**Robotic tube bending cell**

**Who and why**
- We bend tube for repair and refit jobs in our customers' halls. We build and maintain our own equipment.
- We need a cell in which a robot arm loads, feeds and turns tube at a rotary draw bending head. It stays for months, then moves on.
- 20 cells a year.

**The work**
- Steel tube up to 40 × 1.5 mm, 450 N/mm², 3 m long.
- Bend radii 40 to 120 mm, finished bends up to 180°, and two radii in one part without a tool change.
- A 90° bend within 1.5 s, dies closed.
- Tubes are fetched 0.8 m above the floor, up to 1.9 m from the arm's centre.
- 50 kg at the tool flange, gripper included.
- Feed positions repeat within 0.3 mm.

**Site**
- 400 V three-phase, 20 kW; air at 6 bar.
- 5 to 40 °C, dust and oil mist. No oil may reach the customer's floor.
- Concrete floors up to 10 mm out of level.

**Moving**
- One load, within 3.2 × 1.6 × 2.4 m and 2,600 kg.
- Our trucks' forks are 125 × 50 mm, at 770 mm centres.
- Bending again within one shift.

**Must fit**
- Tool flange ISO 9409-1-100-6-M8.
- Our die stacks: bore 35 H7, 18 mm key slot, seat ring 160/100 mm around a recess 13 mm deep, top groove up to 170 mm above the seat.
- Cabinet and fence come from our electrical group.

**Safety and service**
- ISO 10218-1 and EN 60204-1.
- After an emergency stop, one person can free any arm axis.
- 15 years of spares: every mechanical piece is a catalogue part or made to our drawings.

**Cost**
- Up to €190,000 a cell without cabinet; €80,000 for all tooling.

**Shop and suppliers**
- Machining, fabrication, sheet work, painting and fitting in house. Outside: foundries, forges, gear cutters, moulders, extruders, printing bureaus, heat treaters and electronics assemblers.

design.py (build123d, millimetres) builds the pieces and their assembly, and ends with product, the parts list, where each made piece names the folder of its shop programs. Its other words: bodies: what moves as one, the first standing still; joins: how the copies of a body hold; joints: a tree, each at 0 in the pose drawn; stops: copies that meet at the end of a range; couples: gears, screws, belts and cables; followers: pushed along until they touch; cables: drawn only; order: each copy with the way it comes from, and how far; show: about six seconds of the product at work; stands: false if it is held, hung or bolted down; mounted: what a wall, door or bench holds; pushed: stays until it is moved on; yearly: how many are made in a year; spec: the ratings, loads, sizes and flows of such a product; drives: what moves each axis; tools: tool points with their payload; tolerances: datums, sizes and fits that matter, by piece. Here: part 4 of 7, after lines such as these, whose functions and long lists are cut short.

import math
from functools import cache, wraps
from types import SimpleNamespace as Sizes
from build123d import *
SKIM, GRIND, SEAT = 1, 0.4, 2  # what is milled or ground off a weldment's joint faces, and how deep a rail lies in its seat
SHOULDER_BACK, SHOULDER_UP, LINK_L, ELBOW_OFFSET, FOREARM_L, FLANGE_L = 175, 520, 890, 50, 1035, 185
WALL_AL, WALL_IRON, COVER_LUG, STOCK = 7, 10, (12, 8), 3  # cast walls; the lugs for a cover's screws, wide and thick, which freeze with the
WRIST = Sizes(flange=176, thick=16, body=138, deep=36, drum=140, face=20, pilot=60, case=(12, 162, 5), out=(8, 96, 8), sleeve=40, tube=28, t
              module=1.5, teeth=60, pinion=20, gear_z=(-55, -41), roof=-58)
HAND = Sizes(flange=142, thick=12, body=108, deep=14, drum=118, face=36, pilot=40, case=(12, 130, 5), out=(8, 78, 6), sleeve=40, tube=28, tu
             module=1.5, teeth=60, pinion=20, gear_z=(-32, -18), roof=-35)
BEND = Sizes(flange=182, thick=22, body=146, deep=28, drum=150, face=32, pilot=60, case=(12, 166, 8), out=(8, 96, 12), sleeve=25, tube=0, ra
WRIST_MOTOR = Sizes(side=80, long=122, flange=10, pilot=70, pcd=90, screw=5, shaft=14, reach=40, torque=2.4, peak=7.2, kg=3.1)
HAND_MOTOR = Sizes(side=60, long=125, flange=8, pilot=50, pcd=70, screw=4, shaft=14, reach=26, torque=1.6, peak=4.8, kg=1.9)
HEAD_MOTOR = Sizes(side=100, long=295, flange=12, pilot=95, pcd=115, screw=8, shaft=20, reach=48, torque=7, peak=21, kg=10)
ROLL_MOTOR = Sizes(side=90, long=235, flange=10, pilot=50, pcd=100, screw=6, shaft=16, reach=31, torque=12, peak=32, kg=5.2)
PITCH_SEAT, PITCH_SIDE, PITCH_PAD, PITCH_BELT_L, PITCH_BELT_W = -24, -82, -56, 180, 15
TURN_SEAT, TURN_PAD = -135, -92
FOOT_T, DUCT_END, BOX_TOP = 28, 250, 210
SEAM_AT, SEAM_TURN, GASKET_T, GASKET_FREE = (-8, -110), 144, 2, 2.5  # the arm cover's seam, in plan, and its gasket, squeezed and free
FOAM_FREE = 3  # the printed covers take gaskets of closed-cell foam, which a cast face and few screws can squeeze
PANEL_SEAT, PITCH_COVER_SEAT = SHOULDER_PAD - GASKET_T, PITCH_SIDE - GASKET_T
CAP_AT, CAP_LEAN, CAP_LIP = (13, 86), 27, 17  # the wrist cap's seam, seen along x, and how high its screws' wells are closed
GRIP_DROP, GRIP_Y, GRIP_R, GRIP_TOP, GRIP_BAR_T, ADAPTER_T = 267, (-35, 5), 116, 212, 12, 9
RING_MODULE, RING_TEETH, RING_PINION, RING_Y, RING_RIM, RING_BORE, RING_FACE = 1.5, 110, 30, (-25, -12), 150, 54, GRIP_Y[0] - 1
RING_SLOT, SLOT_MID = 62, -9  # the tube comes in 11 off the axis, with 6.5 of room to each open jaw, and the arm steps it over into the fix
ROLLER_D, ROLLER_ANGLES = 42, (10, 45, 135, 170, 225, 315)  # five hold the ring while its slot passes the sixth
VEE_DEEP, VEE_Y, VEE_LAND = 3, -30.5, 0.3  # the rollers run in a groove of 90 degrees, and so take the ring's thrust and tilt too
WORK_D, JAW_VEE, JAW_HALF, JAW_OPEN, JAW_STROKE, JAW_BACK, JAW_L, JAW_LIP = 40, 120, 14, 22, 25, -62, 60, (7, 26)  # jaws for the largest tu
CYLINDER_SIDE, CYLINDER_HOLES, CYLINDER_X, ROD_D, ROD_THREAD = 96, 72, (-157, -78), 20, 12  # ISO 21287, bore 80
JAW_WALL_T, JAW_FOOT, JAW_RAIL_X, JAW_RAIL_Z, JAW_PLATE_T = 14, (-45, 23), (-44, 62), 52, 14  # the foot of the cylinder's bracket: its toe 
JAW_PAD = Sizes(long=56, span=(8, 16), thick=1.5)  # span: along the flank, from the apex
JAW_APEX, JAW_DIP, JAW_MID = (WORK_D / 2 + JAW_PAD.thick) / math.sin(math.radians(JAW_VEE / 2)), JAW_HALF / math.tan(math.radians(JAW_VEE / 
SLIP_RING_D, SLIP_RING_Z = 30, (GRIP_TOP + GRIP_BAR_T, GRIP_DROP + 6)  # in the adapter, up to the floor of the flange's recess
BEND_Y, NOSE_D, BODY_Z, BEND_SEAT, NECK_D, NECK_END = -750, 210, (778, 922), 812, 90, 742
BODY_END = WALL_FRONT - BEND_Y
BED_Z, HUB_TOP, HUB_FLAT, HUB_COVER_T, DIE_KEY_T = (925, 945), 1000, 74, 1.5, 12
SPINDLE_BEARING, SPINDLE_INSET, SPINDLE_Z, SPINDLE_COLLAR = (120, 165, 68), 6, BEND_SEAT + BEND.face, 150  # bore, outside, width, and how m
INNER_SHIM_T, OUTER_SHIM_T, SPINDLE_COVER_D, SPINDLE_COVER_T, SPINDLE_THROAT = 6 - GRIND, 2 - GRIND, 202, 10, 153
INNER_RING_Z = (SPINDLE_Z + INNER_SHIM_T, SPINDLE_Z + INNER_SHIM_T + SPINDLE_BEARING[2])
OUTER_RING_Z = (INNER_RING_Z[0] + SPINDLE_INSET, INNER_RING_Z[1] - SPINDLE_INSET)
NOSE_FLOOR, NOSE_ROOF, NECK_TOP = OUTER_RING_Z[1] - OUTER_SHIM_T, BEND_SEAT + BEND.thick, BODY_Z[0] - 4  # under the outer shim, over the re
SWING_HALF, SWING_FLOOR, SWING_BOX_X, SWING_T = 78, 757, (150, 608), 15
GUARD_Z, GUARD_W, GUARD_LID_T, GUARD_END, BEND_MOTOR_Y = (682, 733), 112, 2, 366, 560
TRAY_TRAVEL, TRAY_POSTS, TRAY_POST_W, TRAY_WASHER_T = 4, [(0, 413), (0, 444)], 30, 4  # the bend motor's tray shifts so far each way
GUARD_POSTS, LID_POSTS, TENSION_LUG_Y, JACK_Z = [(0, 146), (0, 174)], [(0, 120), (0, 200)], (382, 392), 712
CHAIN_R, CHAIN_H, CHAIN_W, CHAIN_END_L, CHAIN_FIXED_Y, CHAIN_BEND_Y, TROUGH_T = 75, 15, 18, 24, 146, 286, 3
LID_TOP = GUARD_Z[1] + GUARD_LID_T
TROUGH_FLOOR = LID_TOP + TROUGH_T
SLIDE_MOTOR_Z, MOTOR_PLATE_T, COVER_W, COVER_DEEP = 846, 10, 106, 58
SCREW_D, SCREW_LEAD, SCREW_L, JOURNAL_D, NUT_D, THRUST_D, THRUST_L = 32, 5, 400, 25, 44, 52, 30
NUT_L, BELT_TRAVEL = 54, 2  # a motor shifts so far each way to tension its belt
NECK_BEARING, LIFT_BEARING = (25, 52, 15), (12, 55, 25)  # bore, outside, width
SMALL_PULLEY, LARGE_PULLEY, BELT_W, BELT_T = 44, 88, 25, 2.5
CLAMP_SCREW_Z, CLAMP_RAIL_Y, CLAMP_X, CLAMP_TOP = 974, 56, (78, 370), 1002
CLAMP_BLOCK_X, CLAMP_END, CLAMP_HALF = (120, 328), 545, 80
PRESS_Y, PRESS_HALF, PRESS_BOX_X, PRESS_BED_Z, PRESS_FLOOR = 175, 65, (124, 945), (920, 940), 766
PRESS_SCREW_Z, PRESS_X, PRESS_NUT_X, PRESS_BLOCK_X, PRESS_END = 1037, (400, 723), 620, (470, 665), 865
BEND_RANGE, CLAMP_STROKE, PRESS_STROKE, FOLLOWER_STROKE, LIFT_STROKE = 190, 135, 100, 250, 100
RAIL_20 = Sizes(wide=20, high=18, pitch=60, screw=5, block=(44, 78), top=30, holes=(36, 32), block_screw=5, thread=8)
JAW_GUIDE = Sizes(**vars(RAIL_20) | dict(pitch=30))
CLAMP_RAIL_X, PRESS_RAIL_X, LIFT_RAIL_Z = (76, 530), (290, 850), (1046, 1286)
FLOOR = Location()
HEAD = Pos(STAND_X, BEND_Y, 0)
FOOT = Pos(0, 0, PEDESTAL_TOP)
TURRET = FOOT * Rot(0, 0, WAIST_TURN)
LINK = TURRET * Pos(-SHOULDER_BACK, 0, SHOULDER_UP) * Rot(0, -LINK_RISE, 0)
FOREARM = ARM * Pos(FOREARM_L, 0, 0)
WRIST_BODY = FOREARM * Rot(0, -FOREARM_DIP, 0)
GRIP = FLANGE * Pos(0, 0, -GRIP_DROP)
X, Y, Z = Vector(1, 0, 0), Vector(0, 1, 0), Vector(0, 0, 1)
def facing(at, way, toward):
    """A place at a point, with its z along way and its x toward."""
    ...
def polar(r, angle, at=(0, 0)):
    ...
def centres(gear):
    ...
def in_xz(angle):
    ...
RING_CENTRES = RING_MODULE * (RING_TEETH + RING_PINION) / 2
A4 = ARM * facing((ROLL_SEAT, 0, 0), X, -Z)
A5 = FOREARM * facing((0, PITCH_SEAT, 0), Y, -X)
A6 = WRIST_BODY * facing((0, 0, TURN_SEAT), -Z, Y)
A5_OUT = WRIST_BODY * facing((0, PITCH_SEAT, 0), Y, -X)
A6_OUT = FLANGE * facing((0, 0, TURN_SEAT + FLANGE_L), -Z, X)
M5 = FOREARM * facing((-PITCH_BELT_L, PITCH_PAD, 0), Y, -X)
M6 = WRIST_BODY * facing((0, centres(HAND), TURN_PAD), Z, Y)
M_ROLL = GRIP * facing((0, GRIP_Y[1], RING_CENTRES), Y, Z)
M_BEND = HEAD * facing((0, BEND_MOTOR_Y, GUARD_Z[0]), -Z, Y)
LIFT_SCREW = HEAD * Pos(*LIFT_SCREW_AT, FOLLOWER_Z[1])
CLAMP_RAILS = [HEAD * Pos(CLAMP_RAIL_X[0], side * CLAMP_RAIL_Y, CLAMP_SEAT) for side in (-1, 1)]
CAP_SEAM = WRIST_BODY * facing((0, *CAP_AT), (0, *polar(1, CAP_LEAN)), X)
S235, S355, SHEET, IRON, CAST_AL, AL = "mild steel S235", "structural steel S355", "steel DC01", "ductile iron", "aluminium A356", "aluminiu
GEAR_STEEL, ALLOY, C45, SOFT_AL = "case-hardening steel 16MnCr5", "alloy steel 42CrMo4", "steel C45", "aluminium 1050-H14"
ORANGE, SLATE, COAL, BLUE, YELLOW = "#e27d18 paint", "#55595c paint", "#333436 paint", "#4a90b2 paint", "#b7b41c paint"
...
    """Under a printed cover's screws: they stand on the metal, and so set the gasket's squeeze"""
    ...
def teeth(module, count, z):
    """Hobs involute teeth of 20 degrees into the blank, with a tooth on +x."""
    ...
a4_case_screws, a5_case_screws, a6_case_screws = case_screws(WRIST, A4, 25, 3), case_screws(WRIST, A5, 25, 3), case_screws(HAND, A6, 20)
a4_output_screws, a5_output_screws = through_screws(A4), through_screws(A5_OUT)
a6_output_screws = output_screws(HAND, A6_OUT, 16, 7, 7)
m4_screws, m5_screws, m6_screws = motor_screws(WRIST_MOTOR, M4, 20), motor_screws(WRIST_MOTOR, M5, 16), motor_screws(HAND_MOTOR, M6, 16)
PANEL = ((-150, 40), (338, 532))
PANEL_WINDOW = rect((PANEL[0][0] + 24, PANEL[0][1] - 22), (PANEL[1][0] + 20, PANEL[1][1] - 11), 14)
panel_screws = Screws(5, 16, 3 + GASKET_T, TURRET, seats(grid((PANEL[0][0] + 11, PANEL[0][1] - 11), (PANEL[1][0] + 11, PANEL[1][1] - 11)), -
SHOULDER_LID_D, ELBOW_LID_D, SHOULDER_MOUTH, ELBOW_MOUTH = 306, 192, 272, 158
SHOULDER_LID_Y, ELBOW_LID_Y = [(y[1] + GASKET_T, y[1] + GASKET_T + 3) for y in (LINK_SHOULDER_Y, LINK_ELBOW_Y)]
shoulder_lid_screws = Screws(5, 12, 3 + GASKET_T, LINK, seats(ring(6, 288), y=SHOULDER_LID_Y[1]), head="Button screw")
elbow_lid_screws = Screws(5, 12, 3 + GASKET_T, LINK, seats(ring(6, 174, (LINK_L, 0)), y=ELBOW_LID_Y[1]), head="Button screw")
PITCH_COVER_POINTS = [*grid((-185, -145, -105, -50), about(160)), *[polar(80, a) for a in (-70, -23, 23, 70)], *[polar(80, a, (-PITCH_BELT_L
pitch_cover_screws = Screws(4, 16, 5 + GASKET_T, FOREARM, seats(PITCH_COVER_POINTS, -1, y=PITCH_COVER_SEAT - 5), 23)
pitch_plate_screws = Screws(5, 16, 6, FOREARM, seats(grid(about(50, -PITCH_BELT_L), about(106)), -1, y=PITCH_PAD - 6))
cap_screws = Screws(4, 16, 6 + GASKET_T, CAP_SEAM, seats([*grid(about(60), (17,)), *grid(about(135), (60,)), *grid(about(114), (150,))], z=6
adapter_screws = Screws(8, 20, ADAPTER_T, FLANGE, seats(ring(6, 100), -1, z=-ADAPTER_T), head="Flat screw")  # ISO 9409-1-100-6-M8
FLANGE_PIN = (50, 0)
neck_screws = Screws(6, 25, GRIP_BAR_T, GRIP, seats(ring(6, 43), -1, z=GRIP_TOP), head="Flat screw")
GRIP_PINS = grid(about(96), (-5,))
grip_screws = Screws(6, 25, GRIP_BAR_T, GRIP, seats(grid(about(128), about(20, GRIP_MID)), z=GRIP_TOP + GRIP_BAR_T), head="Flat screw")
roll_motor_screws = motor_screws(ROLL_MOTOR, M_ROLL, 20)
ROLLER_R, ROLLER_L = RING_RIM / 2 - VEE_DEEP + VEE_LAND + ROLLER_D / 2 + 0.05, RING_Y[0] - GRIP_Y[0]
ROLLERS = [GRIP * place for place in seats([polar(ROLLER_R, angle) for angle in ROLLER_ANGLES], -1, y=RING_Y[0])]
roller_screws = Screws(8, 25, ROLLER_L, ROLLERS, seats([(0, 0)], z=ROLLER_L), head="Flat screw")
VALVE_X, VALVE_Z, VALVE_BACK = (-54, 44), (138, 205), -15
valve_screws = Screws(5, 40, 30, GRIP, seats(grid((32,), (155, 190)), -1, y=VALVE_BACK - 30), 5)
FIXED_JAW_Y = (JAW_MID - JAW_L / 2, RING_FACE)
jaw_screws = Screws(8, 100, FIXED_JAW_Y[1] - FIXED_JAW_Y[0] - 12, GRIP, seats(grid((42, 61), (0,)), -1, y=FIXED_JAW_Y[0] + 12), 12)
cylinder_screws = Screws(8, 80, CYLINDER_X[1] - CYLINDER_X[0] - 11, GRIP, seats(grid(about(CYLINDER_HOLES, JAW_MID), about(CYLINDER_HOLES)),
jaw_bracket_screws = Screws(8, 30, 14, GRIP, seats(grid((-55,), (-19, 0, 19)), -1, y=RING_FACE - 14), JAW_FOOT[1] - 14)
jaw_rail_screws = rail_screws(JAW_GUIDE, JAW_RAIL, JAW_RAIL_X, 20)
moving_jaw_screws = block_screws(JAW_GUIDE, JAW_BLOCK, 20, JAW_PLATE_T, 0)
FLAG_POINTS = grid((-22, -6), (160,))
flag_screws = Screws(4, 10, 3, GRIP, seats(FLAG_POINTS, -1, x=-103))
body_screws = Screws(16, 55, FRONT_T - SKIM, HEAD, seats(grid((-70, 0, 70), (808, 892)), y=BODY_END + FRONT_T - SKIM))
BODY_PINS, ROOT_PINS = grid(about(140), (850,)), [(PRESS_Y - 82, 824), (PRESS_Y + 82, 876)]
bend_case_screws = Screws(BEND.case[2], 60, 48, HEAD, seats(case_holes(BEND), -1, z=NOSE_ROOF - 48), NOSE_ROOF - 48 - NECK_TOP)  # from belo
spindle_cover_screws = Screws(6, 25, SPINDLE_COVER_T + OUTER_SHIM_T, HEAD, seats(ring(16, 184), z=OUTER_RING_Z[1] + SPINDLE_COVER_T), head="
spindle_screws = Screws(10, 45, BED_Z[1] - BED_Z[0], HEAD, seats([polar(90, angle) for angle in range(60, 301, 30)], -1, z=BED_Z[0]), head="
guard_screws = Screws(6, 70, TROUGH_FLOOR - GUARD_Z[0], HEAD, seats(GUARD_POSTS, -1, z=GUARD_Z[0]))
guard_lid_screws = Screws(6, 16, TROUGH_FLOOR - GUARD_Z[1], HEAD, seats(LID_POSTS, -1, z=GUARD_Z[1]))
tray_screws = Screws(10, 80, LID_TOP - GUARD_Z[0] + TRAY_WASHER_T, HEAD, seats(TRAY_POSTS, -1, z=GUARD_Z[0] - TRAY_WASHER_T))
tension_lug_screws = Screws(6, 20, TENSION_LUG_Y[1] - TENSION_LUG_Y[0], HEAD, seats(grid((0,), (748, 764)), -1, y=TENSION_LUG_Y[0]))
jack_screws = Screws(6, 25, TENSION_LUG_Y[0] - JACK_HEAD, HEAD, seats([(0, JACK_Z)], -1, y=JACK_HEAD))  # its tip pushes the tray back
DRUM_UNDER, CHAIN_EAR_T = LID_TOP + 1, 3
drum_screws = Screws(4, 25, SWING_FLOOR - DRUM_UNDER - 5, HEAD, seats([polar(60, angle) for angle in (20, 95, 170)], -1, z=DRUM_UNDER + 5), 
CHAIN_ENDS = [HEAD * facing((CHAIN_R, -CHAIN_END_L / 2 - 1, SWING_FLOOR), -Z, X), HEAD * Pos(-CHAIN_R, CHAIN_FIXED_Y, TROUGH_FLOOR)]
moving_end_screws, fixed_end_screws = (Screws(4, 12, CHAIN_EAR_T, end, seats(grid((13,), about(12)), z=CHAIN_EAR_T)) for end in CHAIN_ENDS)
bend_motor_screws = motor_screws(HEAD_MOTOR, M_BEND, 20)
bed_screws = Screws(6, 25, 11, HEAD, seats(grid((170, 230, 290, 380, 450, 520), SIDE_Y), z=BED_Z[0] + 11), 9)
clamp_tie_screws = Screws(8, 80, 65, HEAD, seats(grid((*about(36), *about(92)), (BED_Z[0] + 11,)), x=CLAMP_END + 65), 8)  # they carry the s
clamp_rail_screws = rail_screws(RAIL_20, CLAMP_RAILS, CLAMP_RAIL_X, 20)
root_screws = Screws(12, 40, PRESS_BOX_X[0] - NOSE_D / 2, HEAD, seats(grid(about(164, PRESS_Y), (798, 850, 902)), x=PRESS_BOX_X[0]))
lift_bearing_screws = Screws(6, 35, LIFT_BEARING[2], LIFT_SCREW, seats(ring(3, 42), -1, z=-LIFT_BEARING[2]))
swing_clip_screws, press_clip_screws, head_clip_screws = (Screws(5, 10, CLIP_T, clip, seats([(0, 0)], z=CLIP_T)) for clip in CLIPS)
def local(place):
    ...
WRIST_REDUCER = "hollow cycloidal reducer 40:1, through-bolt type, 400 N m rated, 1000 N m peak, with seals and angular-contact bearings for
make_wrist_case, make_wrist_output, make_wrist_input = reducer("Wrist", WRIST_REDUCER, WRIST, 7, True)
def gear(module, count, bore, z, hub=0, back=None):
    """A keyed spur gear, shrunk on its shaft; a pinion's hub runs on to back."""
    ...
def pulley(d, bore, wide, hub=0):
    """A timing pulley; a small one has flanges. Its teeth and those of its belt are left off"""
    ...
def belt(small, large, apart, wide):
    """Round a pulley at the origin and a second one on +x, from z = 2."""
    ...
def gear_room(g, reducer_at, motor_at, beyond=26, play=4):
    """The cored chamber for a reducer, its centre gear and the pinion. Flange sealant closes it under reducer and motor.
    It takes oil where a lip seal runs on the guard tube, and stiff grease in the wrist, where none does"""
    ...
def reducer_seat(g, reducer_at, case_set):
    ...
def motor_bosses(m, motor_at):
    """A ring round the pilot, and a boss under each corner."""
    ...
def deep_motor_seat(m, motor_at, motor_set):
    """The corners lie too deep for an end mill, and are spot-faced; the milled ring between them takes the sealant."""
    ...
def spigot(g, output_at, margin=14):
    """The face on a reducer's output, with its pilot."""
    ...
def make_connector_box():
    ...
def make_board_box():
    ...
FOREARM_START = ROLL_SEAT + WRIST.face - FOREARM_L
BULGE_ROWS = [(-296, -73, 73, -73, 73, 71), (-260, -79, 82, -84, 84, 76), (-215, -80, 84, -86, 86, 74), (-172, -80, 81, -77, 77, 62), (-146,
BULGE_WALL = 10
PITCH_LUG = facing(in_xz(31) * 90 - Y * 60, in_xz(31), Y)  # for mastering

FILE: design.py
@made("Forearm", FOREARM, CAST_AL, ORANGE)
def make_forearm():
    along, start, motor = facing((0, 0, 0), X, Y), FOREARM_START, -PITCH_BELT_L
    with BuildPart() as room:
        turned([(0, start - 10), (14, start - 10), (14, start + 24), (66, start + 24, 10), (59, -350, 100), (68, -280, 60), (72, -225, 10), (0, -225)], along)
        slab(rect((motor - 66, motor + 42), about(84), 9), y=(-100, 56))
        slab(rect((motor - 52, motor + 40), about(80), 26), y=(50, 68))
        slab(rect(about(82, motor), about(124), 9), y=(-100, PITCH_PAD - STOCK))
        slab([(motor, -28), (-40, -55), (-40, 55), (motor, 28)], y=(-100, -63))
        slab(circle(WRIST.body - 2 * STOCK), y=(-100, 0))
    with BuildPart() as hollow:  # the bulge is cored out, but for the pads under the motor's plate
        flow("x", BULGE_ROWS, wall=BULGE_WALL)
        slab(rect((motor - 70, motor + 32), (PITCH_PAD + 18, 52), 6), KEEP, z=about(200))
    with BuildPart() as forearm:
        turned([(0, start - 4), (WRIST.pilot / 2 + STOCK, start - 4), (WRIST.pilot / 2 + STOCK, start - STOCK), (73, start - STOCK), (66, -345, 80), (80, -302, 20), (80, -288), (0, -288)], along)
        flow("x", BULGE_ROWS)
        slab(stadium((motor, 0), (0, 0), 180), y=(PITCH_SIDE - STOCK, -74))
        slab(circle(179), y=(-75, PITCH_SEAT + STOCK))
        slab(circle(168, (motor - 5, 0)), y=(-75, -46))
        slab(rect((-75, -28), about(78), 10), x=(-140, -70))
        slab([(-140, -44), (-55, -60), (-55, 60), (-140, 44)], y=(-75, -56))  # round the belt
        add([room.part, hollow.part], mode=CUT)
        for at in ring(12, 156):  # the pockets of the wrist's flange, which is cast in one with the tube
            slab(circle(12, at), CUT, x=(-340, -306))
        turned([(0, -8), (10, -8), (8, 3, 1), (0, 3)], PITCH_LUG)
        turned([(0, -2), (6, -2), (9, 6), (0, 6)], facing((-145, 29, 61), in_xz(53), Y), CUT)  # the sunken seat for a grease plug
        spigot(WRIST, A4)
        mill(stadium((motor, 0), (0, 0), 196), y=(PITCH_SIDE, PITCH_SIDE - STOCK - 1))
        mill(rect(about(88, motor), about(130), 11), y=(PITCH_PAD, PITCH_SIDE))
        reducer_seat(WRIST, A5, a5_case_screws)
        holds(a4_output_screws, pitch_plate_screws)
        holds(pitch_cover_screws, through=11)
    return forearm.part


@made("Pitch motor plate", M5, S235, "zinc steel")
def make_pitch_motor_plate():
    """Its slots tension the belt"""
    with BuildPart() as plate:
        slab(rect(about(82), about(122), 8), z=(-6, 0))
        slab(circle(WRIST_MOTOR.pilot + 0.3), CUT, z=(-6, 0))
        for place in pitch_plate_screws.here():
            x, y, _ = place.position
            slab(stadium((x - BELT_TRAVEL, y), (x + BELT_TRAVEL, y), 5.5), CUT, z=(-6, 0))
        holds(m5_screws, through=6)
    return plate.part


@made("Pitch cover", FOREARM, CAST_AL, ORANGE)
def make_pitch_cover():
    ends = (-PITCH_BELT_L, 0), (0, 0)
    with BuildPart() as cover:
        slab(stadium(*ends, 180), y=(PITCH_SIDE, PITCH_SIDE - 8))
        loft([sketch(stadium(*ends, wide), level("y", PITCH_SIDE - deep)).face() for wide, deep in ((180, 8), (132, 28))], ruled=True)
        loft([sketch(stadium(*ends, wide), level("y", PITCH_SIDE - deep)).face() for wide, deep in ((142, -3), (140, 14), (124, 23))], ruled=True, mode=CUT)
        for x, z in PITCH_COVER_POINTS:
            spine = min(max(x, -PITCH_BELT_L), 0)
            slab(stadium((x, z), (x + (x - spine) / 4, 1.25 * z), 11), CUT, y=(PITCH_SIDE - pitch_cover_screws.grip - 2, PITCH_SIDE - 30))
        mill(stadium(*ends, 196), y=(PITCH_COVER_SEAT, PITCH_COVER_SEAT + STOCK))
        passes(pitch_cover_screws)
    return cover.part


PITCH_PULLEYS = (37, 113.5)


@bought("Pitch drive pulley", "timing pulley HTD 5M, 24 teeth, 15 wide, bore 14 keyed", "steel", 0.14, material="steel")
def make_pitch_drive_pulley():
    return pulley(PITCH_PULLEYS[0], WRIST_MOTOR.shaft, PITCH_BELT_W)


PITCH_HUB_L, CIRCLIP_T, CIRCLIP_GROOVE = WRIST.gear_z[1] - WRIST.gear_z[0], 1.75, (37.5, 1.85)  # DIN 471 for 40


@bought("Pitch pulley", "steel timing pulley HTD 5M, 72 teeth, 15 wide, recessed, bored to order 40 P7 with keyway 12", "steel", 1.1, material="steel")
def make_pitch_pulley():
    """Steel like its sleeve, so that its fit holds when warm; it lies between the sleeve's collar and a circlip."""
    with BuildPart() as wheel:
        add(pulley(PITCH_PULLEYS[1], WRIST.sleeve, PITCH_BELT_W))
        slab(circle(PITCH_PULLEYS[1] - 16), CUT, z=(PITCH_HUB_L, PITCH_BELT_W + 4))
    return wheel.part


@bought("Pitch input", WRIST_REDUCER, "steel", 0.37, material="steel")
def make_pitch_input():
    """The wrist reducer's input in its long form, for a pulley: with a groove for the circlip."""
    (groove, wide), seat = CIRCLIP_GROOVE, WRIST.gear_z[0]
    with BuildPart() as drive:
        add(make_wrist_input())
        turned(sleeve(WRIST.tube + 1, WRIST.sleeve, (-WRIST.tube_end, seat + 2), 0.5))
        turned(sleeve(groove, WRIST.sleeve + 1, (seat - wide, seat)), mode=CUT)
    return drive.part


@bought("Circlip", "circlip DIN 471 40 x 1.75", "blackened steel", 0.006, material="spring steel", flexible=True)
def make_circlip():
    with BuildPart() as clip:
        slab(circle(45, (-1, 0)), z=(0, CIRCLIP_T))
        slab(rect((18, 25), about(16), 2), z=(0, CIRCLIP_T))
        for hole in (circle(CIRCLIP_GROOVE[0]), rect((0, 26), about(3)), *[circle(2.5, (22, y)) for y in about(9)]):
            slab(hole, CUT, z=(0, CIRCLIP_T))
    return clip.part


@bought("Pitch belt", "high-torque timing belt HTD 5M, 610 long, 15 wide", "black rubber", 0.04, material="rubber CR")
def make_pitch_belt():
    return belt(*PITCH_PULLEYS, PITCH_BELT_L, PITCH_BELT_W)


WRIST_ROWS = [(8, -85, 85, -86, 86, 82), (40, -79, 79, -112, 85, 60), (76, -70, 70, -118, 83, 46), (110, -58, 58, -106, 80, 36), (126, -48, 48, -94, 74, 32), (133, -34, 34, -78, 60, 28)]


@cache
def wrist_shell():
    """Wrist housing and cap in one."""
    seam, barrel = WRIST_BODY.inverse() * CAP_SEAM, PITCH_SEAT + WRIST.face
    with BuildPart() as room:
        flow("y", [(barrel + 18, *WRIST_ROWS[0][1:]), *WRIST_ROWS[1:4], (125, *WRIST_ROWS[4][1:])], wall=6)
        block(about(200), (0, 200), (TURN_PAD - 1, 200), KEEP)
        for place in cap_screws.places:
            slab(circle(15), CUT, WRIST_BODY.inverse() * place, z=(-cap_screws.grip - COVER_LUG[1], 90))
        slab(circle(30), y=(barrel - 10, 30))
        slab(rect(about(20), (barrel + 4, 30), 4), z=(TURN_PAD - 3, 0))
    with BuildPart() as shell:
        flow("y", WRIST_ROWS)
        slab(circle(174), y=(barrel + 3, 12))
        slab(circle(WRIST.drum), y=(barrel - STOCK, 10))
        slab(circle(WRIST.pilot + 2 * STOCK), y=(barrel - 4, 10))
        turned([(0, TURN_SEAT - STOCK), (HAND.flange / 2, TURN_SEAT - STOCK), (HAND.flange / 2, TURN_PAD - 2, 10), (0, TURN_PAD - 2)])
        slab([(-HAND.flange / 2 + 1, barrel + 3), (HAND.flange / 2 - 1, barrel + 3), (64, 72, 30), (-64, 72, 30)], z=(TURN_PAD - 8, -40))
        slab(rect(about(36), (barrel - 1, 10), 3), z=(TURN_PAD - 2, -60))
        slab(circle(HAND.tube + 13), z=(TURN_PAD - 3, TURN_PAD + 2))
        slab(circle(HAND_MOTOR.pilot + 10, (0, centres(HAND))), z=(TURN_SEAT + 10, TURN_PAD - 2))
        add(room.part, mode=CUT)
    return shell.part


@made("Wrist housing", WRIST_BODY, CAST_AL, ORANGE)
def make_wrist_housing():
    with BuildPart() as housing:
        add(wrist_shell())
        split(bisect_by=Plane(local(CAP_SEAM)), keep=Keep.BOTTOM)
        slab(circle(20, (36, -112)), x=(40, 74))  # mastering lugs
        slab(circle(20, (12, 42)), x=(68, 86))
        slab(circle(16, (35, -106)), y=(-66, -52))  # the pad for a grease plug
        motor_bosses(HAND_MOTOR, M6)
        gear_room(HAND, A6, M6, 6)
        spigot(WRIST, A5_OUT, 8)
        reducer_seat(HAND, A6, a6_case_screws)
        deep_motor_seat(HAND_MOTOR, M6, m6_screws)
        holds(a5_output_screws, cap_screws)
        drill(6, 8, [*seats([(36, -112)], x=74), *seats([(12, 42)], x=86)])
    return housing.part


@made("Wrist cap", CAP_SEAM, "PA12", ORANGE)
def make_wrist_cap():
    with BuildPart() as cap:
        add(local(WRIST_BODY) * wrist_shell())
        split(bisect_by=Plane.XY.offset(GASKET_T), keep=Keep.TOP)
        collars(cap_screws, 8.5)
        for x, y, _ in [place.position for place in cap_screws.here(only=slice(2, None))]:  # the wells at the sides open outward where their wall would run thin
            slab(stadium((x, y), (1.25 * x, y), METRIC[cap_screws.size][2] + 1), CUT, z=(CAP_LIP, 90))
        passes(cap_screws)
    return cap.part


# The covers' gaskets. Each is drawn as it is before its screws squeeze it to 2
def flat_gasket(outline, window, screws_set, middle):
    """Under a flat cover that looks along y."""
    span = dict(y=about(GASKET_FREE, middle))
    with BuildPart() as gasket:
        slab(outline, **span)
        for hole in (window, *[circle(METRIC[screws_set.size][1], (place.position.X, place.position.Z)) for place in screws_set.here()]):
            slab(hole, CUT, **span)
    return gasket.part


def foam_gasket(cover):
    """Cut to the rim of a printed cover, which stands on z = GASKET_T."""
    with BuildPart() as gasket:
        rim = cover.faces().filter_by(Plane.XY).filter_by_position(Axis.Z, GASKET_T - 0.01, GASKET_T + 0.01).sort_by(SortBy.AREA)[-1]
        extrude(Pos(0, 0, -(GASKET_T + FOAM_FREE) / 2) * rim, FOAM_FREE, dir=Z)
    return gasket.part


BOX_SEAM, BOARD_BOX_SEAM = FOOT * facing((0, DUCT_END, 0), Y, X), TURRET * facing((0, PANEL_SEAT - 3, 0), -Y, X)


@made("Box gasket", BOX_SEAM, "foam", "black rubber")
def make_box_gasket():
    return foam_gasket(local(FOOT) * make_connector_box())


@made("Board box gasket", BOARD_BOX_SEAM, "foam", "black rubber")
def make_board_box_gasket():
    return foam_gasket(local(TURRET) * make_board_box())


@made("Cap gasket", CAP_SEAM, "foam", "black rubber")
def make_cap_gasket():
    return foam_gasket(make_wrist_cap())


@made("Panel gasket", TURRET, "rubber NBR", "black rubber")
def make_panel_gasket():
    return flat_gasket(rect(*PANEL, 8), PANEL_WINDOW, panel_screws, PANEL_SEAT + GASKET_T / 2)


@made("Shoulder gasket", LINK, "rubber NBR", "black rubber")
def make_shoulder_gasket():
    return flat_gasket(circle(SHOULDER_LID_D), circle(SHOULDER_MOUTH), shoulder_lid_screws, SHOULDER_LID_Y[0] - GASKET_T / 2)


@made("Elbow gasket", LINK, "rubber NBR", "black rubber")
def make_elbow_gasket():
    return flat_gasket(circle(ELBOW_LID_D, (LINK_L, 0)), circle(ELBOW_MOUTH, (LINK_L, 0)), elbow_lid_screws, ELBOW_LID_Y[0] - GASKET_T / 2)


@made("Pitch gasket", FOREARM, "rubber NBR", "black rubber")
def make_pitch_gasket():
    return flat_gasket(*[stadium((-PITCH_BELT_L, 0), (0, 0), wide) for wide in (179, 150)], pitch_cover_screws, PITCH_COVER_SEAT + GASKET_T / 2)


@made("Tool flange", A6_OUT, ALLOY, "zinc steel")
def make_tool_flange():
    """ISO 9409-1-100-6-M8"""
    face, bore, pilot = TURN_SEAT + FLANGE_L, HAND.tube / 2 - 2, (HAND.pilot - SLIP_FIT) / 2
    with BuildPart() as flange:
        turned([(bore, HAND.face - 4), (pilot - 0.5, HAND.face - 4), (pilot, HAND.face - 3.5), (pilot, HAND.face), (62.5, HAND.face), (62.5, face - 1), (61.5, face), (32, face), (31.5, face - 0.5), (31.5, face - 6), (bore, face - 6)])
        passes(a6_output_screws)
        holds(adapter_screws, through=face - HAND.face)
        drill(8, 10, seats([FLANGE_PIN], z=face), ream=True)
    return flange.part


# ---------------------------------------------------------------- gripper
@made("Gripper adapter", GRIP, AL, PALE)
def make_gripper_adapter():
    pilot, low, high, bore = 31.5 - SLIP_FIT / 2, GRIP_TOP + GRIP_BAR_T, GRIP_DROP + 5, (SLIP_RING_D + SLIP_FIT) / 2
    with BuildPart() as adapter:
        turned([(bore + LEAD_IN, low), (28, low), (28, GRIP_DROP - ADAPTER_T), (58, GRIP_DROP - ADAPTER_T), (59, GRIP_DROP - ADAPTER_T + 1), (59, GRIP_DROP), (pilot, GRIP_DROP), (pilot, high - 1), (pilot - 1, high),
                (bore, high), (bore, low + LEAD_IN)])
        passes(adapter_screws)
        holds(neck_screws)
        drill(8, ADAPTER_T + 3, seats([FLANGE_PIN], z=GRIP_DROP), ream=True)
    return adapter.part


@bought("Slip ring", "capsule slip ring 30 x 49, 4 rings 600 V 5 A, 14 rings 24 V 1 A, one air passage 6 bar", "aluminium", 0.12, GRIP, material="aluminium")
def make_slip_ring():
    """Lets the gripper turn under its leads, whose sleeve holds the core still; core and case in one"""
    with BuildPart() as capsule:
        turned(sleeve(0, SLIP_RING_D, SLIP_RING_Z, 0.5))
        turned(sleeve(0, 17.6, (SLIP_RING_Z[0] - 6, SLIP_RING_Z[0] + 1), 0.5))
    return capsule.part


@made("Gripper bar", GRIP, AL, PALE)
def make_gripper_bar():
    with BuildPart() as bar:
        span = dict(z=(GRIP_TOP, GRIP_TOP + GRIP_BAR_T))
        slab([(-74, GRIP_Y[0], 2), (74, GRIP_Y[0], 2), (74, GRIP_Y[1], 2), (30, 31, 10), (-30, 31, 10), (-74, GRIP_Y[1], 2)], **span)
        slab(circle(18), CUT, **span)
        passes(neck_screws, grip_screws)
        drill(8, GRIP_BAR_T + 3, seats(GRIP_PINS, z=GRIP_TOP + GRIP_BAR_T), ream=True)  # right through, and on into the body, with the two screwed together
    return bar.part

@made("Gripper body", GRIP, AL, PALE)
def make_gripper_body():
    front, floor = GRIP_Y[0], RING_Y[1] + 1
    with BuildPart() as body:
        slab([(-74, GRIP_TOP), (-100, 172), (-100, 0), (100, 0), (100, 172), (74, GRIP_TOP)], y=GRIP_Y)
        slab(circle(2 * GRIP_R), y=GRIP_Y)
        fillet(body.edges().filter_by(Axis.Y).filter_by(lambda edge: edge.center().Z < GRIP_R and abs(edge.center().X) < GRIP_R - 1), 12)
        slab(stadium((SLOT_MID, -200), (SLOT_MID, 0), RING_SLOT), CUT, y=GRIP_Y)
        slab([(SLOT_MID + x, z) for x, z in mirrored([(RING_SLOT / 2 + 12, -GRIP_R - 4), (RING_SLOT / 2, 26 - GRIP_R)])], CUT, y=GRIP_Y)  # lead-in
        mill(circle(RING_MODULE * (RING_TEETH + 2) + 4), y=(floor, front))
        mill(circle(56, (0, RING_CENTRES)), y=(floor, front))
        bored(ROLL_MOTOR.pilot, GRIP_Y[1] - floor + 0.5, local(M_ROLL))
        mill(rect((VALVE_X[0] - 3, VALVE_X[1] + 3), (VALVE_Z[0] - 2, GRIP_TOP + 14), 10.5), y=(VALVE_BACK, front))
        mill(rect(about(24), (180, GRIP_TOP + 14), 10.5), y=(GRIP_Y[1] + 0.5, VALVE_BACK))  # for the leads
        for angle in ROLLER_ANGLES:  # open outward, so that the rollers slide into the ring's groove
            mill(stadium(polar(ROLLER_R, angle), polar(ROLLER_R + ROLLER_D, angle), ROLLER_D + 2), y=(RING_Y[0], front))
        holds(roller_screws, grip_screws, roll_motor_screws, valve_screws, flag_screws)
        tap(4, 8, seats(FLAG_POINTS, x=100))  # the hose flag fits either side
        drill(8, 11, seats(GRIP_PINS, z=GRIP_TOP), ream=True)
    return body.part


@bought("Cam roller", "double-row ball-bearing guide roller 42 x 10, convex V of 90 degrees, for a countersunk screw M8", "steel", 0.07, ROLLERS[0], material="steel")
def make_cam_roller():
    """Hub and tyre in one"""
    r, mid, half = ROLLER_D / 2, RING_Y[0] - VEE_Y, 4.25
    with BuildPart() as roller:
        turned([(0, 0), (7, 0), (7, mid - half), (r + VEE_LAND - half, mid - half), (r, mid - VEE_LAND), (r, mid + VEE_LAND), (r + VEE_LAND - half, mid + half), (11, mid + half), (11, ROLLER_L), (0, ROLLER_L)])
        drill(8.05, ROLLER_L + 0.5, seats([(0, 0)], z=ROLLER_L), sink=18)
    return roller.part


RING = GRIP * facing((0, 0, 0), -Y, Z)


@made("Gripper ring", RING, ALLOY, "blackened steel")
def make_gripper_ring():
    tip, (low, high), face = RING_MODULE * (RING_TEETH + 2) / 2, (-RING_Y[1], -RING_Y[0]), -RING_FACE
    with BuildPart() as wheel:
        turned([(RING_BORE / 2, low), (tip, low), (tip, high), (RING_RIM / 2, high), (RING_RIM / 2, face - 0.5), (RING_RIM / 2 - 0.5, face), (RING_BORE / 2, face)])
        turned([(RING_RIM / 2 - VEE_DEEP, -VEE_Y), (RING_RIM / 2 + 1, -VEE_Y - VEE_DEEP - 1), (RING_RIM / 2 + 1, -VEE_Y + VEE_DEEP + 1)], mode=CUT)
        teeth(RING_MODULE, RING_TEETH, (low, high))
        mill(rect((-100, WORK_D / 2 + 2), about(RING_SLOT, -SLOT_MID), 10.5), z=(low - 0.5, face))
        holds(jaw_screws, jaw_rail_screws)
        holds(jaw_bracket_screws, through=face - low)
        drill(6.6, face - low + 0.5, seats(grid((-38,), about(100)), z=face))  # clamping holes for milling
    return wheel.part


@made("Ring pinion", FLOOR, GEAR_STEEL, "steel")
def make_ring_pinion():
    return gear(RING_MODULE, RING_PINION, ROLL_MOTOR.shaft, (RING_Y[0] - 1 - GRIP_Y[1], RING_Y[1] - GRIP_Y[1]), 28, -3)


@made("Fixed jaw", GRIP, ALLOY, "blackened steel")
def make_fixed_jaw():
    lip = JAW_APEX - JAW_DIP
    with BuildPart() as jaw:
        slab([(70, -JAW_HALF), (70, JAW_HALF), (lip, JAW_HALF), (JAW_APEX, 0, 12), (lip, -JAW_HALF), (lip + JAW_LIP[0], -JAW_LIP[1])], y=FIXED_JAW_Y)
        passes(jaw_screws)
    return jaw.part


@made("Moving jaw", GRIP, ALLOY, "blackened steel")
def make_moving_jaw():
    """It rides on a rail block, which takes the tube's torque and weight, and meets the tube with 3 of the cylinder's stroke to spare."""
    apex, seat, (under, top) = -JAW_APEX - JAW_OPEN, RING_FACE - JAW_GUIDE.top, about(52, JAW_RAIL_Z)
    lip = apex + JAW_DIP
    with BuildPart() as jaw:
        slab([(JAW_BACK, -JAW_LIP[1]), (lip - JAW_LIP[0], -JAW_LIP[1]), (lip, -JAW_HALF), (apex, 0, 12), (lip, JAW_HALF), (lip, under, 7.5), (22, under), (22, top), (-32, top), (JAW_BACK, top - 30)], y=(JAW_MID - JAW_L / 2, seat))
        mill(rect((JAW_BACK - 15, 40), (JAW_HALF + 4, top + 15), 10.5), y=(seat - JAW_PLATE_T, JAW_MID - JAW_L / 2))
        passes(moving_jaw_screws)
        tap(ROD_THREAD, apex - JAW_BACK + 6, seats([(JAW_MID, 0)], -1, x=JAW_BACK))
    return jaw.part


@made("Cylinder bracket", GRIP, AL, PALE)
def make_cylinder_bracket():
    """The cylinder is screwed to it by its four corner holes"""
    back, (toe, thick), end = CYLINDER_X[1], JAW_FOOT, JAW_MID - CYLINDER_SIDE / 2
    with BuildPart() as bracket:
        block((back, toe), (end, RING_FACE), about(CYLINDER_SIDE))
        mill(rect((end - 15, RING_FACE - thick), about(CYLINDER_SIDE + 30), 10.5), x=(back + JAW_WALL_T, toe))
        drill(ROD_D + 3, JAW_WALL_T + 1, seats([(JAW_MID, 0)], -1, x=back))
        passes(jaw_bracket_screws)
        holds(cylinder_screws, through=JAW_WALL_T)
    return bracket.part


JAW_PADS = [GRIP * facing((apex, JAW_MID, 0), in_xz(way + side * (JAW_VEE / 2 - 90)), in_xz(way + side * JAW_VEE / 2)) for apex, way in ((JAW_APEX, 180), (-JAW_APEX - JAW_OPEN, 0)) for side in (-1, 1)]


@bought("Jaw pad", "gripper pad 56 x 8 x 1.5, steel coated with carbide grit", "#5a5a5c paint", material="steel")
def make_jaw_pad():
    """With 3000 N and a friction of 0.35, four of them hold 48 N m on a tube of 40"""
    with BuildPart() as grit:
        block(JAW_PAD.span, about(JAW_PAD.long), (0, JAW_PAD.thick))
    return grit.part


CYLINDER = "compact air cylinder ISO 21287, bore 80, stroke 25, 6 bar, rod end M12, with two position switches"


@bought("Jaw cylinder", CYLINDER, "aluminium", 1.28, GRIP, material="aluminium")
def make_jaw_cylinder():
    with BuildPart() as cylinder:
        slab(square(CYLINDER_SIDE, (JAW_MID, 0), 4), x=CYLINDER_X)
        slab(circle(ROD_D + 0.1, (JAW_MID, 0)), CUT, x=(CYLINDER_X[0] + 9.9, CYLINDER_X[1]))
        passes(cylinder_screws)
    return cylinder.part


@bought("Jaw piston", CYLINDER, "steel", 0.22, GRIP, material="steel", threads=[{"male": True, "d": ROD_THREAD, "pitch": METRIC[ROD_THREAD][0], "from": [JAW_BACK, JAW_MID, 0], "to": [JAW_BACK + 14, JAW_MID, 0]}])
def make_jaw_piston():
    with BuildPart() as piston:
        slab(circle(ROD_D, (JAW_MID, 0)), x=(CYLINDER_X[0] + 10, JAW_BACK))
        slab(circle(ROD_THREAD, (JAW_MID, 0)), x=(JAW_BACK, JAW_BACK + 14))
    return piston.part


@bought("Jaw valve", "5/2 double solenoid valve 24 V 1 W on a manifold with check valve, 6 bar", "#3d3d3d plastic", 0.35, GRIP, material="aluminium")
def make_jaw_valve():
    with BuildPart() as valve:
        slab(rect(VALVE_X, VALVE_Z, 5), y=(VALVE_BACK - 12, VALVE_BACK))
        slab(rect((-20, VALVE_X[1]), VALVE_Z, 5), y=(VALVE_BACK - 35, VALVE_BACK))
        slab(circle(38, (-30, VALVE_BACK - 20)), z=(VALVE_Z[0] + 14, VALVE_Z[1] - 2))
        slab(rect((VALVE_X[0], 0), (VALVE_Z[0], VALVE_Z[0] + 14), 5), y=(VALVE_BACK - 42, VALVE_BACK))
        passes(valve_screws)
    return valve.part


@made("Hose flag", GRIP, "stainless steel 304", "steel")
def make_hose_flag():
    with BuildPart() as flag:
        slab([(-32, 150), (4, 150), (4, 236), (-74, 236), (-74, 216), (-32, 216)], x=(-103, -100))
        passes(flag_screws)
        drill(4.5, 3.5, seats(grid((-64, -8), (226,)), -1, x=-103))
    return flag.part


GUARD_PAD, TRAY_PAD = rect(about(22), (110, 212), 8), rect(about(28), (TENSION_LUG_Y[1], BODY_END - 3), 3)  # under the body


@made("Head body", HEAD, IRON, GREY)
def make_head_body():
    """The reducer goes in from below, so that the spindle bearing's seat keeps a wall of 22.5."""
    (low, high), half, seat = BODY_Z, NOSE_D / 2, SPINDLE_BEARING[1] / 2
    with BuildPart() as room:
        slab(rect((-half + 14, half - 34), (70, BODY_END - 42), 16), z=(low - 10, high - 16))
        slab(circle(NOSE_D - 4), CUT, z=(low - 10, high))
        for y, top in ((200, low + 40), (400, low + 14)):  # cross ribs
            slab(rect(about(300), about(24, y)), CUT, z=(low - 10, top))
        for pad_at in (GUARD_PAD, TRAY_PAD):
            slab(pad_at, CUT, z=(low - 10, low + 14))
        slab(circle(44, (0, 850)), y=(BODY_END - 60, BODY_END + 10))
        slab(circle(40, (PRESS_Y, 850)), x=(0, half + 10))
        steps = [(BEND.flange / 2, low - 10, NOSE_ROOF - STOCK), (SPINDLE_THROAT / 2, NOSE_ROOF - STOCK, OUTER_RING_Z[0] + STOCK), (seat, OUTER_RING_Z[0] + STOCK, NOSE_FLOOR + STOCK), (SPINDLE_COVER_D / 2, NOSE_FLOOR + STOCK, high + 10)]
        turned([(0, low - 10), *[(r - STOCK, z) for r, *span in steps for z in span], (0, high + 10)])
    with BuildPart() as body:
        turned([(0, low - STOCK), (half - 6, low - STOCK), (half, low + 8, 8), (half, high + STOCK), (0, high + STOCK)])
        slab(rect(about(NOSE_D, -1), (low, high - 2), 6), y=(0, BODY_END + STOCK))
        slab(rect(about(200, PRESS_Y), (low + 2, high - 4), 8), x=(half - 10, half + STOCK))
        slab(GUARD_PAD, z=(TROUGH_FLOOR - STOCK, low + 10))
        slab(TRAY_PAD, z=(LID_TOP - STOCK, low + 10))
        add(room.part, mode=CUT)
        mill(circle(NOSE_D + 8), z=(high, high + STOCK + 1))
        mill(circle(SPINDLE_COVER_D + 0.5), z=(NOSE_FLOOR, high))
        bored(SPINDLE_BEARING[1] - RING_FIT, NOSE_FLOOR - OUTER_RING_Z[0], Pos(0, 0, NOSE_FLOOR))
        mill(circle(SPINDLE_THROAT), z=(NOSE_ROOF - STOCK - 0.5, OUTER_RING_Z[0]))
        mill(circle(NOSE_D - 2), z=(low, low - STOCK - 1))
        bored(BEND.flange + SLIP_FIT, NOSE_ROOF - low, facing((0, 0, low), -Z, X))
        for (left, front, _), _, (right, back, _), _, foot in ((*GUARD_PAD, TROUGH_FLOOR), (*TRAY_PAD, LID_TOP)):
            mill(rect((left - 14, right + 14), (front - 14, back + 14), 10.5), z=(foot, foot - STOCK - 1))
        mill(rect(about(224, PRESS_Y), (low - 12, high + 12), 10.5), x=(half, half + STOCK + 1))
        mill(rect(about(NOSE_D + 24), (low - 12, high + 12), 10.5), y=(BODY_END, BODY_END + STOCK + 1))
        holds(bend_case_screws, spindle_cover_screws, body_screws, root_screws, guard_screws, guard_lid_screws, tray_screws, tension_lug_screws, head_clip_screws)
        drill(12, 25, [*seats(BODY_PINS, y=BODY_END), *seats(ROOT_PINS, x=half)], ream=True)
        drill(9, 16, seats(grid((-60, 45), (125, 250, 355)), z=high - 2))  # clamping holes for milling
        for side in (-1, 1):
            drill(9, 31, seats(grid((290, 365), (800, 885)), side, x=side * half - 1))
    return body.part


@made("Head neck", HEAD, C45, GREY)
def make_head_neck():
    """Closes the nose under the reducer, and carries the input's bearing and the swing arm's eye."""
    neck, rim, cup, seat, bore = (NECK_D - SLIP_FIT) / 2, BEND.flange / 2, BEND.body / 2, (NECK_BEARING[1] - RING_FIT) / 2, 22
    floor, shoulder = BEND_SEAT - BEND.deep - 1, NECK_END + NECK_BEARING[2]
    with BuildPart() as flange:
        turned([(seat + LEAD_IN, NECK_END), (neck - LEAD_IN, NECK_END), (neck, NECK_END + LEAD_IN), (neck, NECK_TOP), (rim, NECK_TOP), (rim, BEND_SEAT - LEAD_IN), (rim - LEAD_IN, BEND_SEAT),
                (cup + LEAD_IN, BEND_SEAT), (cup, BEND_SEAT - LEAD_IN), (cup, floor), (bore, floor), (bore, shoulder), (seat, shoulder), (seat, NECK_END + LEAD_IN)])
        drill(14, bend_case_screws.sunk, bend_case_screws.here(-bend_case_screws.sunk), flat=True)
        drill(METRIC[bend_case_screws.size][1], BEND_SEAT - NECK_TOP - bend_case_screws.sunk + 0.5, bend_case_screws.here())
        drill(8.5, BEND_SEAT - NECK_TOP + 0.5, seats(ring(2, BEND.case[1], start=0), -1, z=NECK_TOP))  # clamping holes for milling
    return flange.part


def bearing(name, sold_as, bore, outside, wide, inset=0, screws_set=None, **more):
    """inset: how much narrower the outer ring is at each end. screws_set: the screws through it."""
    middle = bore + 0.32 * (outside - bore)

    def half(part, inner, outer, z, *sets):
        @bought(f"{name} {part}", sold_as, "steel", **more)
        def build():
            with BuildPart() as race:
                turned(sleeve(inner, outer, z, 0.3))
                passes(*sets)
            return race.part
        return build
    return half("inner ring", bore, middle, (0, wide)), half("outer ring", middle + 0.1, outside, (inset, wide - inset), *filter(None, [screws_set]))


LIFT_THRUST = LIFT_SCREW * Pos(0, 0, -LIFT_BEARING[2])
make_spindle_inner_ring, make_spindle_outer_ring = bearing("Spindle", "matched taper roller bearing pair 32924 back to back, 120 x 165 x 68, 305 kN static a row, preloaded by its spacers, greased and sealed", *SPINDLE_BEARING, SPINDLE_INSET, material="steel")
make_neck_inner_ring, make_neck_outer_ring = bearing("Neck", "BEARING 6205", *NECK_BEARING)
make_lift_inner_ring, make_lift_outer_ring = bearing("Lift", "flanged ball screw support bearing ZKLF 1255, 12 x 55 x 25", *LIFT_BEARING, screws_set=lift_bearing_screws, at=LIFT_THRUST, material="steel")
make_thrust_inner_ring, make_thrust_outer_ring = bearing("Thrust", "ball screw support bearing pair 7602025, 60 degrees, 25 x 52 x 30, preloaded", JOURNAL_D, THRUST_D, THRUST_L, material="steel")


@made("Spindle cover", HEAD, S355, GREY)
def make_spindle_cover():
    """The clamp ring that holds the spindle bearing's outer ring on its shoulder; it lies sunk in the nose"""
    with BuildPart() as cover:
        span = dict(z=(OUTER_RING_Z[1], OUTER_RING_Z[1] + SPINDLE_COVER_T))
        slab(circle(SPINDLE_COVER_D), **span)
        slab(circle(SPINDLE_THROAT), CUT, **span)
        passes(spindle_cover_screws)
    return cover.part


def shim(bore, outside, z, holes=()):
    """Drawn at its mean thickness."""
    span = dict(z=(z[0], z[1] + GRIND))
    with BuildPart() as plate:
        slab(circle(outside), **span)
        for d, at in ((bore, (0, 0)), *holes):
            slab(circle(d, at), CUT, **span)
        machined()
        slab(circle(outside + 2), CUT, z=(z[1], z[1] + GRIND))
    return plate.part


@made("Outer shim", HEAD, S235, "steel")
def make_outer_shim():
    """Ground to suit the measured bearing, so that the cover nips the outer ring by 0.03 as it seats"""
    holes = [(METRIC[spindle_cover_screws.size][1], tuple(place.position)[:2]) for place in spindle_cover_screws.here()]
    return shim(SPINDLE_BEARING[1] + 3, SPINDLE_COVER_D, (NOSE_FLOOR, OUTER_RING_Z[1]), holes)


@made("Inner shim", HEAD, S355, "steel")
def make_inner_shim():
    """Ground to suit the measured bearing, so that the inner rings are nipped by 0.02 as the hub seats on the reducer"""
    return shim(SPINDLE_BEARING[0] + 0.4, SPINDLE_BEARING[0] + 16, (SPINDLE_Z, INNER_RING_Z[0]))


@bought("Eye bush", "self-lubricating bronze plain bearing 90 x 100 x 15", "bronze", 0.19, material="phosphor bronze")
def make_eye_bush():
    with BuildPart() as bush:
        turned(sleeve(NECK_D, NECK_D + 10 + PRESS_FIT, (0, SWING_T), 0.5))
    return bush.part


GUARD_HALF, GUARD_WALL, GUARD_FLOOR, TRAY_Y = GUARD_W / 2, 5, GUARD_Z[0] + 8, (GUARD_END + TRAY_TRAVEL, BEND_MOTOR_Y + GUARD_W / 2)


@made("Belt guard", HEAD, AL, BLUE)
def make_belt_guard():
    """It carries nothing, and comes off by two screws to show the large pulley and both runs of the belt."""
    outline = lambda half, end: [(-half, -half, half), (half, -half, half), (half, end), (-half, end)]
    with BuildPart() as guard:
        slab(outline(GUARD_HALF, GUARD_END), z=GUARD_Z)
        mill(outline(GUARD_HALF - GUARD_WALL, GUARD_END + 25), stadium(*GUARD_POSTS, 20), z=(GUARD_FLOOR, GUARD_Z[1]))
        drill(METRIC[guard_screws.size][1], GUARD_Z[1] - GUARD_Z[0] + 0.5, guard_screws.here())
    return guard.part


@made("Motor tray", HEAD, AL, GREY)
def make_motor_tray():
    """Carries the bend motor. It comes forward to let the belt on, and the jack screw pushes it back."""
    outline = lambda wall, front, r: [(wall - GUARD_HALF, front), (GUARD_HALF - wall, front), (GUARD_HALF - wall, TRAY_Y[1] - wall, r), (wall - GUARD_HALF, TRAY_Y[1] - wall, r)]
    with BuildPart() as tray:
        slab(outline(0, TRAY_Y[0], 12), z=GUARD_Z)
        mill(outline(GUARD_WALL, TRAY_Y[0] - 25, 11), stadium(*TRAY_POSTS, TRAY_POST_W), z=(GUARD_FLOOR, GUARD_Z[1]))
        bored(HEAD_MOTOR.pilot, GUARD_FLOOR - GUARD_Z[0] + 0.5, local(M_BEND))
        for x, y in TRAY_POSTS:  # slots, milled half from each side
            for mouth, beyond in zip(GUARD_Z, (0.5, -0.5)):
                mill(stadium((x, y - TRAY_TRAVEL), (x, y + TRAY_TRAVEL), METRIC[tray_screws.size][1]), z=(sum(GUARD_Z) / 2 + beyond, mouth))
        holds(bend_motor_screws, through=GUARD_FLOOR - GUARD_Z[0])
    return tray.part


@made("Tension lug", HEAD, S235, "zinc steel")
def make_tension_lug():
    """Carries the bend belt's jack screw"""
    with BuildPart() as lug:
        slab(rect(about(26), (JACK_Z - 10, NECK_TOP), 3), y=TENSION_LUG_Y)
        passes(tension_lug_screws)
        holds(jack_screws, through=TENSION_LUG_Y[1] - TENSION_LUG_Y[0])
    return lug.part


@made("Guard lid", HEAD, SHEET, BLUE)
def make_guard_lid():
    half, end, span = GUARD_HALF, TRAY_Y[1], dict(z=(GUARD_Z[1], LID_TOP))
    with BuildPart() as lid:
        slab([(-half, -half, half), (half, -half, half), (half, end, 12), (-half, end, 12)], **span)
        slab(circle(30), CUT, **span)
        slab(rect(about(28), (TENSION_LUG_Y[0] - 1, TENSION_LUG_Y[1] + 1), 1), CUT, **span)
        for posts, size in ((GUARD_POSTS + LID_POSTS, guard_screws.size), (TRAY_POSTS, tray_screws.size)):
            for post in posts:
                slab(circle(METRIC[size][1], post), CUT, **span)
    return lid.part


@made("Chain trough", HEAD, "PA12", "#3a3b3d plastic")
def make_chain_trough():
    """The energy chain's bend travels 124 in it as the swing arm turns"""
    inner, mouth = CHAIN_R + CHAIN_H / 2 + 1, 90
    outline = lambda half: [(-half, mouth), (half, mouth), (half, CHAIN_BEND_Y + half, half), (-half, CHAIN_BEND_Y + half, half)]
    with BuildPart() as trough:
        slab(outline(inner + TROUGH_T), z=(LID_TOP, TROUGH_FLOOR + 15))
        slab(outline(inner), CUT, z=(TROUGH_FLOOR, SWING_FLOOR))
        drill(METRIC[guard_screws.size][1], TROUGH_T + 1, seats(GUARD_POSTS + LID_POSTS, z=TROUGH_FLOOR))
        drill(METRIC[fixed_end_screws.size][1], TROUGH_T + 1, fixed_end_screws.here(CHAIN_EAR_T))
    return trough.part


@made("Chain drum", HEAD, "PA12", "#3a3b3d plastic")
def make_chain_drum():
    """The swing arm winds the energy chain onto it, and its flange carries the chain"""
    barrel, rim, ledge = CHAIN_R - CHAIN_H / 2, CHAIN_R + 3, SWING_FLOOR - CHAIN_W - 0.5
    with BuildPart() as drum:
        turned([(53, DRUM_UNDER), (rim, DRUM_UNDER), (rim, ledge - 1), (rim - 3, ledge), (barrel, ledge), (barrel, SWING_FLOOR), (53, SWING_FLOOR)])
        slab([(0, 0), (100, 0), (100, 100), (-100, 100), polar(100, BEND_RANGE)], KEEP, z=(DRUM_UNDER, SWING_FLOOR))
        passes(drum_screws)
    return drum.part


@bought("Chain end", "end bracket with strain relief, for an energy chain 15 x 18, R 75", "black plastic", 0.01, CHAIN_ENDS[0], material="PA6")
def make_chain_end():
    with BuildPart() as bracket:
        block(about(CHAIN_H), about(CHAIN_END_L), (0, CHAIN_W))
        block((0, 19), about(CHAIN_END_L), (0, CHAIN_EAR_T))
        block(about(CHAIN_H - 4), about(CHAIN_END_L), (1.5, CHAIN_W - 1.5), CUT)
        passes(moving_end_screws)
    return bracket.part


@bought("Small pulley", "timing pulley HTD 5M, 28 teeth, 25 wide, bore 20 keyed", "steel", 0.25, material="steel")
def make_small_pulley():
    return pulley(SMALL_PULLEY, 20, BELT_W)


@bought("Large pulley", "timing pulley HTD 5M, 56 teeth, 25 wide, bore 20 keyed", "steel", 1.1, material="steel")
def make_large_pulley():
    return pulley(LARGE_PULLEY, 20, BELT_W)


def head_belt(name, apart):
    @bought(name, f"timing belt HTD 5M, {5 * round((2 * apart + (LARGE_PULLEY - SMALL_PULLEY) ** 2 / (4 * apart)) / 5 + (28 + 56) / 2)} long, 25 wide", "black rubber", apart / 3000, material="rubber CR")
    def build():
        return belt(SMALL_PULLEY, LARGE_PULLEY, apart, BELT_W)
    return build


make_bend_belt, make_clamp_belt, make_pressure_belt = head_belt("Bend belt", BEND_MOTOR_Y), head_belt("Clamp belt", CLAMP_SCREW_Z - SLIDE_MOTOR_Z), head_belt("Pressure belt", PRESS_SCREW_Z - SLIDE_MOTOR_Z)


GREASE_HOLE, SWING_CABLE_HOLE = (526, 32), (232, -20)


def rail_seats(rail, places, span, before=12, after=12, room=0):
    """Grooves that bed the rails and set them straight. With room, a rail is pushed against the front shoulder and stands so far clear of the other."""
    flanks = about(rail.wide + room, room / 2) if room else about(rail.wide + SLIP_FIT)
    for place in places:
        mill(rect((-before, span[1] - span[0] + after), flanks, 9), place=local(place), z=(0, SEAT))


@made("Swing bed", HEAD, S355, GREY)
def make_swing_bed():
    with BuildPart() as bed:
        slab(circle(NOSE_D), z=BED_Z)
        slab(rect((0, CLAMP_END), about(2 * SWING_HALF)), z=BED_Z)
        slab(circle(SPINDLE_COLLAR - 4), CUT, z=BED_Z)
        bored(SPINDLE_COLLAR, BED_Z[1] - BED_Z[0] + 0.5, Pos(0, 0, BED_Z[1]))
        rail_seats(RAIL_20, CLAMP_RAILS, CLAMP_RAIL_X, 10, 30)
        passes(spindle_screws, bed_screws)
        holds(clamp_rail_screws, clamp_tie_screws)
        drill(8, 21, seats([GREASE_HOLE], z=BED_Z[1]))
        drill(9, 21, seats(grid((140, 300, 460), (0,)), z=BED_Z[1]))  # clamping holes for milling
    return bed.part


HUB_SEATS = [(SPINDLE_BEARING[0] + PRESS_FIT, (SPINDLE_Z, INNER_RING_Z[1])), (SPINDLE_COLLAR - 2 * SLIP_FIT, (INNER_RING_Z[1], BED_Z[1]))]  # ground, for the bearing and for the bed
